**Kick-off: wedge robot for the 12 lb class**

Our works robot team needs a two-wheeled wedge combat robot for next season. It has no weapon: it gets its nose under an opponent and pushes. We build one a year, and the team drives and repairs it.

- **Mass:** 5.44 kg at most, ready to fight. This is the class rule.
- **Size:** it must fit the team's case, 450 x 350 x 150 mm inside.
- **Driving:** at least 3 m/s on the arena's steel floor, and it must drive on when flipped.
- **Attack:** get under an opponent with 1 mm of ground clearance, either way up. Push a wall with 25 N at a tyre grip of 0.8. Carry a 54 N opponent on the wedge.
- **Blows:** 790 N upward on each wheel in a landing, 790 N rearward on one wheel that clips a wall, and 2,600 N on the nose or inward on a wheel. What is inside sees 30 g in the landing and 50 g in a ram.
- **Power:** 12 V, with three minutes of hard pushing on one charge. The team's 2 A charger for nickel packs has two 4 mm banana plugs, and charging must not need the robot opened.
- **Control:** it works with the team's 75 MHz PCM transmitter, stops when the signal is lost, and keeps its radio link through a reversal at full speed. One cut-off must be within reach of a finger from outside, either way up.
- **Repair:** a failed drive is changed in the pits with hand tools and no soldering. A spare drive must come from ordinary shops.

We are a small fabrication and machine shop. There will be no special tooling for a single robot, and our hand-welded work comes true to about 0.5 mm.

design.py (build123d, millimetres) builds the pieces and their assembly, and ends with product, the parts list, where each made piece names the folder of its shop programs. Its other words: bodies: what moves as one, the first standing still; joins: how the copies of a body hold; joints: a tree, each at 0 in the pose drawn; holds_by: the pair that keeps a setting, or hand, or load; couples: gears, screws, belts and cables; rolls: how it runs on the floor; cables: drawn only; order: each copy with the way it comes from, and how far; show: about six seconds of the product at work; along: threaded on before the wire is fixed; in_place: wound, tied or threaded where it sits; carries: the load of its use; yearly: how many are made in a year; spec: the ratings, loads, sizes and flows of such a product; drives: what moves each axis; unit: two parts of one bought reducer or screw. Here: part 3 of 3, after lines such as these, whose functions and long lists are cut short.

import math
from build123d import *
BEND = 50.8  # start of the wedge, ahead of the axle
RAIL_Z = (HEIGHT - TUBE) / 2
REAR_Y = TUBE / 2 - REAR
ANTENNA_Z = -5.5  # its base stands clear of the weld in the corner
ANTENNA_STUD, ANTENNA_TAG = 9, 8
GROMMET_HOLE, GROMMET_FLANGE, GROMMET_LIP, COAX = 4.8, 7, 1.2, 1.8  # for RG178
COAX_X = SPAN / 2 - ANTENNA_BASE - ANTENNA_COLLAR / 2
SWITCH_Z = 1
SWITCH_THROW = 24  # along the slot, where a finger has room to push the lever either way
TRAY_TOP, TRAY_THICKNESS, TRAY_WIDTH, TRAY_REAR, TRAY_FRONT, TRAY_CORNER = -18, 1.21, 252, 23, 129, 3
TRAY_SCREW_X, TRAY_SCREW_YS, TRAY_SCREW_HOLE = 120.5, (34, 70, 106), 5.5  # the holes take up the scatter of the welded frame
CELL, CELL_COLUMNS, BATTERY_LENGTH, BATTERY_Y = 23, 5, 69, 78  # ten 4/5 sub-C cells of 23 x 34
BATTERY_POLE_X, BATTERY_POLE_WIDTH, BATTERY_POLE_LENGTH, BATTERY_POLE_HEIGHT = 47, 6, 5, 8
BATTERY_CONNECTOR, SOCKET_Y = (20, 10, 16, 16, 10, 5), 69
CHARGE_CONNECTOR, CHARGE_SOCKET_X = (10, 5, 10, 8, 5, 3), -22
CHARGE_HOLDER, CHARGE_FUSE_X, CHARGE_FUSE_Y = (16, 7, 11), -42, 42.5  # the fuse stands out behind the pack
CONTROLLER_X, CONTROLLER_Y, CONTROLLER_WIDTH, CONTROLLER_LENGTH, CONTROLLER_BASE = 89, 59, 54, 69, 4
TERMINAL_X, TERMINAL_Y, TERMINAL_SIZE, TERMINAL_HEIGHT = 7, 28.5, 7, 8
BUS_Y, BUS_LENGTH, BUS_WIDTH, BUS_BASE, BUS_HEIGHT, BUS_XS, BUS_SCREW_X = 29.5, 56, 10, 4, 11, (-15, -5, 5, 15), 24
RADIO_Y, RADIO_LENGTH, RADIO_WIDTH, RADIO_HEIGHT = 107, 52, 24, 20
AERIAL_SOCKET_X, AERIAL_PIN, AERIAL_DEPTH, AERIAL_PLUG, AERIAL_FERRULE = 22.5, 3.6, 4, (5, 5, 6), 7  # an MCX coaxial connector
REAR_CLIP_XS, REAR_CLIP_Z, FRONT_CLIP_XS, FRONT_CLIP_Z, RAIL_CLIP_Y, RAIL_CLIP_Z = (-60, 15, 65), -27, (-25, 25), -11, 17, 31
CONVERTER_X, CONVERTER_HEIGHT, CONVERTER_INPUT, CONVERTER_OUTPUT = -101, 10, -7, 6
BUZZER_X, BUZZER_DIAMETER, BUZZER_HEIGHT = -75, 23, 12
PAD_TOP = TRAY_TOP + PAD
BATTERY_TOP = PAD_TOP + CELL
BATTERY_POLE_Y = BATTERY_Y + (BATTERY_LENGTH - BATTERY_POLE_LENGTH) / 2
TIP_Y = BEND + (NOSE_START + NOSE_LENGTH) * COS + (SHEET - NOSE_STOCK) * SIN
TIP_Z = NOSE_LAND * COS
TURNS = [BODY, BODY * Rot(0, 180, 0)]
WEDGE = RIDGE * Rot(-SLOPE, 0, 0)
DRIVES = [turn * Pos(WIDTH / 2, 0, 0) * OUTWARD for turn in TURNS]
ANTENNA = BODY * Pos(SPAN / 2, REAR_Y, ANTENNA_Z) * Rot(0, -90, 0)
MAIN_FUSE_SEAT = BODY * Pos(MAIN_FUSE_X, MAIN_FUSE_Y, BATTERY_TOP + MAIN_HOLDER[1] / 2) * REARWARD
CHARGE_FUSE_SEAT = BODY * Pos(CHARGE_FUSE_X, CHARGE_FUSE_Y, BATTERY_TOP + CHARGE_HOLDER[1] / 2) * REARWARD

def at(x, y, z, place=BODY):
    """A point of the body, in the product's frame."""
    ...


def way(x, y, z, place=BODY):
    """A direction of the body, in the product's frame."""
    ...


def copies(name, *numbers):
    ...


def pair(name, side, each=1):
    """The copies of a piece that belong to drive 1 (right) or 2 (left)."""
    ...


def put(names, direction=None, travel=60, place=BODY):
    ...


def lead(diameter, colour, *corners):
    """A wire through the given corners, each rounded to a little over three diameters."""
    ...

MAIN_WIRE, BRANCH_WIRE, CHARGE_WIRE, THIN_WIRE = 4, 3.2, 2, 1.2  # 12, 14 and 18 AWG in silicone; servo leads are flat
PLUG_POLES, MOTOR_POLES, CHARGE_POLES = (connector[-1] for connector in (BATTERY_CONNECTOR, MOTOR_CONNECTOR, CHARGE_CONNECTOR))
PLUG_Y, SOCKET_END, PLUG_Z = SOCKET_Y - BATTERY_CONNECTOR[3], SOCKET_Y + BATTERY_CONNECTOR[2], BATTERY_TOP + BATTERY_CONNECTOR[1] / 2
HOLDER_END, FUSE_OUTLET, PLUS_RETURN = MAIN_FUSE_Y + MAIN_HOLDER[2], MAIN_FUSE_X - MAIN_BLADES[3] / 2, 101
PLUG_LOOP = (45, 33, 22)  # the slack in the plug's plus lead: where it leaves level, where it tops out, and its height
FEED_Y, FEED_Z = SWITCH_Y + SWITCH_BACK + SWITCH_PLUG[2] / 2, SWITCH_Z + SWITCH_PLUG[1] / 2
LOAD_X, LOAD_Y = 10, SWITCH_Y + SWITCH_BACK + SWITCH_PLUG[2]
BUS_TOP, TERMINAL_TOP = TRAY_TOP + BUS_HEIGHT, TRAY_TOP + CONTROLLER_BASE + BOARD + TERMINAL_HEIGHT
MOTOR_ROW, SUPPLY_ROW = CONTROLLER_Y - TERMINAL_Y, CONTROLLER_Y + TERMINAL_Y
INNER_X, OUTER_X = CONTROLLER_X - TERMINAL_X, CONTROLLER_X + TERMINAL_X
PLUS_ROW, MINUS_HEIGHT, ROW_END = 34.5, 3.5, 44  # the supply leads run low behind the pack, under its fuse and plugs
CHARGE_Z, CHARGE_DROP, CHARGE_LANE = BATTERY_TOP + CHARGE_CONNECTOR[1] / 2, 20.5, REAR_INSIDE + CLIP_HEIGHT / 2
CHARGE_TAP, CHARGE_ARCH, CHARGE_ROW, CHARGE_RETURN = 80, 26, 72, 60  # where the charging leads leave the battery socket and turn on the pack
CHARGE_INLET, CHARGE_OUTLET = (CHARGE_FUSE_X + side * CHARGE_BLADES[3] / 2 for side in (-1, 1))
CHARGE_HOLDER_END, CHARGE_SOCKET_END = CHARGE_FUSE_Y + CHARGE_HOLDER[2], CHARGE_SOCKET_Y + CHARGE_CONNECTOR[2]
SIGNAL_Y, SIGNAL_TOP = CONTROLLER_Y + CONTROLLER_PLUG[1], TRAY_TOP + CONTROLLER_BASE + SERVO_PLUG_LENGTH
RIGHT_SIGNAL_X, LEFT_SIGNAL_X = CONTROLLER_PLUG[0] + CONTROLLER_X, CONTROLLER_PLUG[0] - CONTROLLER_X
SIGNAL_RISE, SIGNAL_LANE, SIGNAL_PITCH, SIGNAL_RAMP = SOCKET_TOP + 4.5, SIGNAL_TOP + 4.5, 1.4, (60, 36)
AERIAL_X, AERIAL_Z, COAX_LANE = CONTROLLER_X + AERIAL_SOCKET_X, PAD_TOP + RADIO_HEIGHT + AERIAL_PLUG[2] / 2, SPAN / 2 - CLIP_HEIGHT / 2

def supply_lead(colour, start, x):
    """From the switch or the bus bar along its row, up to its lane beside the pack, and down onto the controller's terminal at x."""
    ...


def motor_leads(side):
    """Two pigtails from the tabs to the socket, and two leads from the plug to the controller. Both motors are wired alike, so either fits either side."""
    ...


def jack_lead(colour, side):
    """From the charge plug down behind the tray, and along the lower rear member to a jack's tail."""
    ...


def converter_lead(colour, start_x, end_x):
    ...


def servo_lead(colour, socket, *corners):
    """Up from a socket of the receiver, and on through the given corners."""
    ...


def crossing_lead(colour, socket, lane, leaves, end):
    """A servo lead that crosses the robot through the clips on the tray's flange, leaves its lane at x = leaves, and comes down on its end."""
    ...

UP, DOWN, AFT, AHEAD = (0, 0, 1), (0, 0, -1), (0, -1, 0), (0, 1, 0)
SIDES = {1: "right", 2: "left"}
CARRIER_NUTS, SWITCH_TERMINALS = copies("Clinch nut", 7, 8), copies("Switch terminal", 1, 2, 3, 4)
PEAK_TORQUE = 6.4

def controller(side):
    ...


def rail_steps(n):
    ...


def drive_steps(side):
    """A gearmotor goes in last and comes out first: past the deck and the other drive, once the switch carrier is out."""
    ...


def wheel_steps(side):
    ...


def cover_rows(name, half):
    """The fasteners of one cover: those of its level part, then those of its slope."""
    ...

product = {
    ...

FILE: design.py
    # 12 V rail: the pack, through its 60 A fuse, its 90 A plug and the main switch, which is the stop and cuts both drives. The tyres slip at 20 A in all;
    #   with both wheels jammed it is 63 A, which the fuse carries, and a reversal from full speed takes up to 90 A for under 0.15 s, as the controllers limit each motor to 45 A.
    #   Plus: pack - fuse - plug - switch plug (12 AWG) - one 50 A pole of the switch for each controller (14 AWG, 40 A stalled).
    #   Minus: pack - plug - bus bar (12 AWG) - each controller (14 AWG).
    #   Motors: each on its own 60 A controller by a keyed 60 A plug (14 AWG), with 100 nF from each tab to its can. The controllers brake by shorting them, and feed their own fans.
    #   Charging, 2 A: battery socket - 5 A fuse on the pack (14 AWG) - keyed plug - red jack on the right (18 AWG); minus to the black jack on the left.
    # 5 V rail, 1 A: the converter, on two 14 AWG links from the left controller's supply terminals and fused at its input, into a spare socket of the receiver; the buzzer hangs on another.
    #   The converter's diode and hold-up capacitor keep this rail up through a reversal.
    #   Signals: channel 1 to the left controller, reversed in the transmitter, and channel 2 to the right, by servo leads. There are no sensors.
    #   Aerial: screened RG178 from the antenna's tag to a plug on the receiver.
    # The deck parts from the frame at five plugs: switch, charge, aerial and both motors.
    # Leads end in ring terminals or solder joints, and each servo lead is one flat cable of two or three cores
    "cables": [
        lead(MAIN_WIRE, "red", (BATTERY_POLE_X, BATTERY_POLE_Y - BATTERY_POLE_LENGTH / 2, PLUG_Z), (BATTERY_POLE_X, HOLDER_END, PLUG_Z)),
        lead(MAIN_WIRE, "red", (FUSE_OUTLET, HOLDER_END, PLUG_Z), (FUSE_OUTLET, PLUS_RETURN, PLUG_Z), (PLUG_POLES, PLUS_RETURN, PLUG_Z), (PLUG_POLES, SOCKET_END, PLUG_Z)),
        lead(MAIN_WIRE, "black", (BATTERY_POLE_WIDTH / 2 - BATTERY_POLE_X, BATTERY_POLE_Y, PLUG_Z), (-PLUG_POLES, BATTERY_POLE_Y, PLUG_Z), (-PLUG_POLES, SOCKET_END, PLUG_Z)),
        lead(MAIN_WIRE, "red", (PLUG_POLES, PLUG_Y, PLUG_Z), (PLUG_POLES, PLUG_LOOP[0], PLUG_Z), (PLUG_POLES, *PLUG_LOOP[1:]), (PLUG_POLES, FEED_Y, PLUG_LOOP[2]), (PLUG_POLES, FEED_Y, FEED_Z)),
        lead(MAIN_WIRE, "black", (-PLUG_POLES, PLUG_Y, PLUG_Z), (BUS_XS[1], BUS_Y, PLUG_Z), (BUS_XS[1], BUS_Y, BUS_TOP)),
        *[supply_lead("red", [(side * LOAD_X, LOAD_Y, SWITCH_Z), (side * LOAD_X, PLUS_ROW, SWITCH_Z)], side * CONTROLLER_X - TERMINAL_X) for side in (1, -1)],
        *[supply_lead("black", [(side * BUS_XS[-1], BUS_Y, BUS_TOP), (side * BUS_XS[-1], BUS_Y, MINUS_HEIGHT)], side * CONTROLLER_X + TERMINAL_X) for side in (1, -1)],
        *motor_leads(1),
        *motor_leads(-1),
        lead(BRANCH_WIRE, "red", (PLUG_POLES, CHARGE_TAP, BATTERY_TOP + BATTERY_CONNECTOR[1]), (-BATTERY_CONNECTOR[0] / 2, CHARGE_TAP, CHARGE_ARCH),
             *[(CHARGE_INLET, y, BATTERY_TOP + CHARGE_HOLDER[1] / 2) for y in (CHARGE_ROW, CHARGE_HOLDER_END)]),
        lead(CHARGE_WIRE, "red", *[(CHARGE_OUTLET, y, CHARGE_Z) for y in (CHARGE_HOLDER_END, CHARGE_RETURN)], *[(CHARGE_SOCKET_X - CHARGE_POLES, y, CHARGE_Z) for y in (CHARGE_RETURN, CHARGE_SOCKET_END)]),
        lead(CHARGE_WIRE, "black", (-BATTERY_CONNECTOR[0] / 2, CHARGE_ROW, CHARGE_Z), *[(CHARGE_SOCKET_X + CHARGE_POLES, y, CHARGE_Z) for y in (CHARGE_ROW, CHARGE_SOCKET_END)]),
        jack_lead("red", 1),
        jack_lead("black", -1),
        converter_lead("red", -OUTER_X, CONVERTER_X - 3),
        converter_lead("black", -INNER_X, CONVERTER_X + 6),
        crossing_lead("white", 0, -1, LEFT_SIGNAL_X, (LEFT_SIGNAL_X, SIGNAL_Y, SIGNAL_TOP)),
        servo_lead("white", 1, (RIGHT_SIGNAL_X, SIGNAL_Y, SIGNAL_RISE), (RIGHT_SIGNAL_X, SIGNAL_Y, SIGNAL_TOP)),
        crossing_lead("black", 2, 0, BUZZER_X - 6, (BUZZER_X - 6, RADIO_Y, PAD_TOP + BUZZER_HEIGHT)),
        crossing_lead("red", 3, 1, CONVERTER_X, (CONVERTER_X, RADIO_Y + CONVERTER_OUTPUT, PAD_TOP + CONVERTER_HEIGHT)),
        lead(COAX, "brown", (COAX_X, REAR_Y, ANTENNA_Z + ANTENNA_TAG), (COAX_X, REAR_Y, RAIL_Z), (COAX_X, -14, RAIL_Z), (COAX_LANE, -6, RAIL_CLIP_Z), (COAX_LANE, BEND, RAIL_CLIP_Z),
             (COAX_LANE, SUPPLY_ROW - 8, 2 * AERIAL_Z), (AERIAL_X, RADIO_Y - AERIAL_FERRULE - 4, AERIAL_Z), (AERIAL_X, RADIO_Y - AERIAL_FERRULE, AERIAL_Z)),
    ],
    # The nose's edge is ground and the frame painted between its last weld and the covers' rivet nuts. The jacks, the antenna, the motors and the deck take their leads on the bench
    "order": [
        {"group": "right post", "steps": [put("Right post-1"), put("Antenna nut-1", UP, 20, ANTENNA)]},
        put("Lower rear member-1"), put("@right post", (1, 0, 0)), put("Left post-1", (-1, 0, 0)), put("Upper rear member-1", UP), put("Switch plate-1", AHEAD),
        # Each seat is set in line with its rails' cross holes; the rails are clamped onto its flats, and it is welded with a mandrel in its pocket
        *rail_steps(3), *rail_steps(4), *[put(f"Gearbox seat-{side}", UP, 40, DRIVES[side - 1]) for side in SIDES], *rail_steps(1), *rail_steps(2),
        *[step for side, word in SIDES.items() for step in ({"group": f"{word} ledge", "steps": [put(f"Tray ledge-{side}"), put(pair("Clinch nut", side, len(TRAY_SCREW_YS)), DOWN, 10)]},
                                                            put(f"@{word} ledge", UP, 80))],
        *[put(f"{name}-{half}", UP, 40, TURNS[half - 1] * WEDGE) for name in ("Front member", "Nose plate") for half in (1, 2)],
        *cover_rows("Rivet nut", 1), *cover_rows("Rivet nut", 2),
        put(["Red charging jack-1", "Charging jack-1"], AFT, 50),
        {"put": copies("Jack nut", 1, 2), "path": [way(0, 20, 0), way(0, 0, -40)]},
        put("Grommet-1", DOWN, 10), put("Grommet-2", AHEAD, 10), put(copies("Cable clip", 1, 2, 3), AHEAD, 20), put("Cable clip-4", (-1, 0, 0), 20),
        {"put": ["Antenna base-1", "Antenna collar-1", "Antenna whip-1"], "path": [way(-12, 0, 0), way(0, -30, 0)]},
        {"group": "deck", "steps": [
            put("Tray-1"), put(copies("Battery stop", 1, 2), UP), put(copies("Stop screw", *range(1, 7)), DOWN, 20),
            put(controller(1), UP), put(controller(2), UP), put(["Bus base-1", "Bus bar-1"], UP),
            put(copies("Unit screw", *range(1, 7)), UP), put(copies("Lock nut", *range(1, 7)), DOWN, 20),
            put(["Battery pad-1", "Radio pad-1", "Radio pad-2"], UP), put(["Receiver-1", "Converter-1", "Buzzer-1"], UP), put("Tie pad-1", UP),
            {"put": ["Cable tie-1"], "in_place": "tied"}, put(copies("Cable clip", 5, 6, 7, 8), UP), put("Battery-1", UP), {"put": copies("Battery strap", 1, 2), "in_place": "tied"},
            put(["Battery socket-1", "Charge socket-1", "Main fuse holder-1", "Charge fuse holder-1"], UP),
            put("Main fuse-1", UP, 15, MAIN_FUSE_SEAT), put("Charge fuse-1", UP, 10, CHARGE_FUSE_SEAT), put(copies("Servo plug", *range(1, 7)), UP)]},
        put("@deck", UP, 80), put(copies("Tray screw", *range(1, 7)), UP, 70),
        *drive_steps(1), *drive_steps(2),
        {"group": "switch", "steps": [put("Switch carrier-1"), put(CARRIER_NUTS, AHEAD, 10), put(["Main switch-1", "Switch lever-1", *SWITCH_TERMINALS], AHEAD, 30), put("Switch nut-1", AFT, 30)]},
        {"put": ["@switch"], "path": [way(0, 5, 0), way(0, 0, 4.5), way(0, 15.5, 0), way(0, 0, 60)]},
        put(copies("Carrier screw", 1, 2), AFT, 40),
        *wheel_steps(1), *wheel_steps(2),
        *[{"put": [f"Motor plug-{side}"], "path": [way(7, 0, 0, TURNS[side - 1]), way(0, 0, 30)]} for side in SIDES],
        put("Aerial plug-1", UP, 40),
        *[{"put": [f"{name} plug-1"], "path": [way(0, pull, 0), way(0, 0, 50)]} for name, pull in (("Switch", 9), ("Charge", -6), ("Battery", -11))],
        put("Cover-2", DOWN), *cover_rows("Cover screw", 2), put("Cover-1", UP), *cover_rows("Cover screw", 1),
    ],
    "show": [
        {"move": {"switch": SWITCH_THROW}, "seconds": 0.6},
        {"move": {"roll": 450}, "seconds": 1.2},
        {"move": {"roll": 650}, "seconds": 1.5, "steady": True},
        {"move": {"roll": 0}, "seconds": 1.6},
        {"move": {"roll": 800}, "seconds": 1.1},
    ],
    "carries": [{"on": ["Nose plate-1", "Cover-1"], "newtons": 54}],  # an opponent of the same class on the wedge
    "spec": {
        "grams": 5200,
        "volts": 12,
        "loads": [
            *[{"on": f"Tyre-{side}", "newtons": 790, "way": [0, 0, 1]} for side in SIDES],  # landing on both wheels at 30 g
            {"on": "Tyre-1", "newtons": 790, "way": way(*AFT)},  # a wheel that clips a wall
            {"on": "Hub washer-1", "newtons": 2600, "way": [-1, 0, 0]},  # a ram from the side
            {"on": "Battery stop-1", "newtons": 213, "way": [1, 0, 0]},  # the pack in that ram
            {"on": "Tray-1", "newtons": 280, "way": way(*DOWN), "at": at(0, BATTERY_Y, TRAY_TOP)},  # all that it carries, in the landing
            # A ram at 50 g. Inertia takes the blow, not the floor: 220 N each from the pack on its stop and from each gearmotor in its seat
            {"on": "Nose plate-1", "newtons": 2600, "way": way(*AFT), "at": at(0, TIP_Y, TIP_Z)},
            *[{"joint": f"{word} wheel", "newton_metres": PEAK_TORQUE} for word in SIDES.values()],
        ],
    },
}
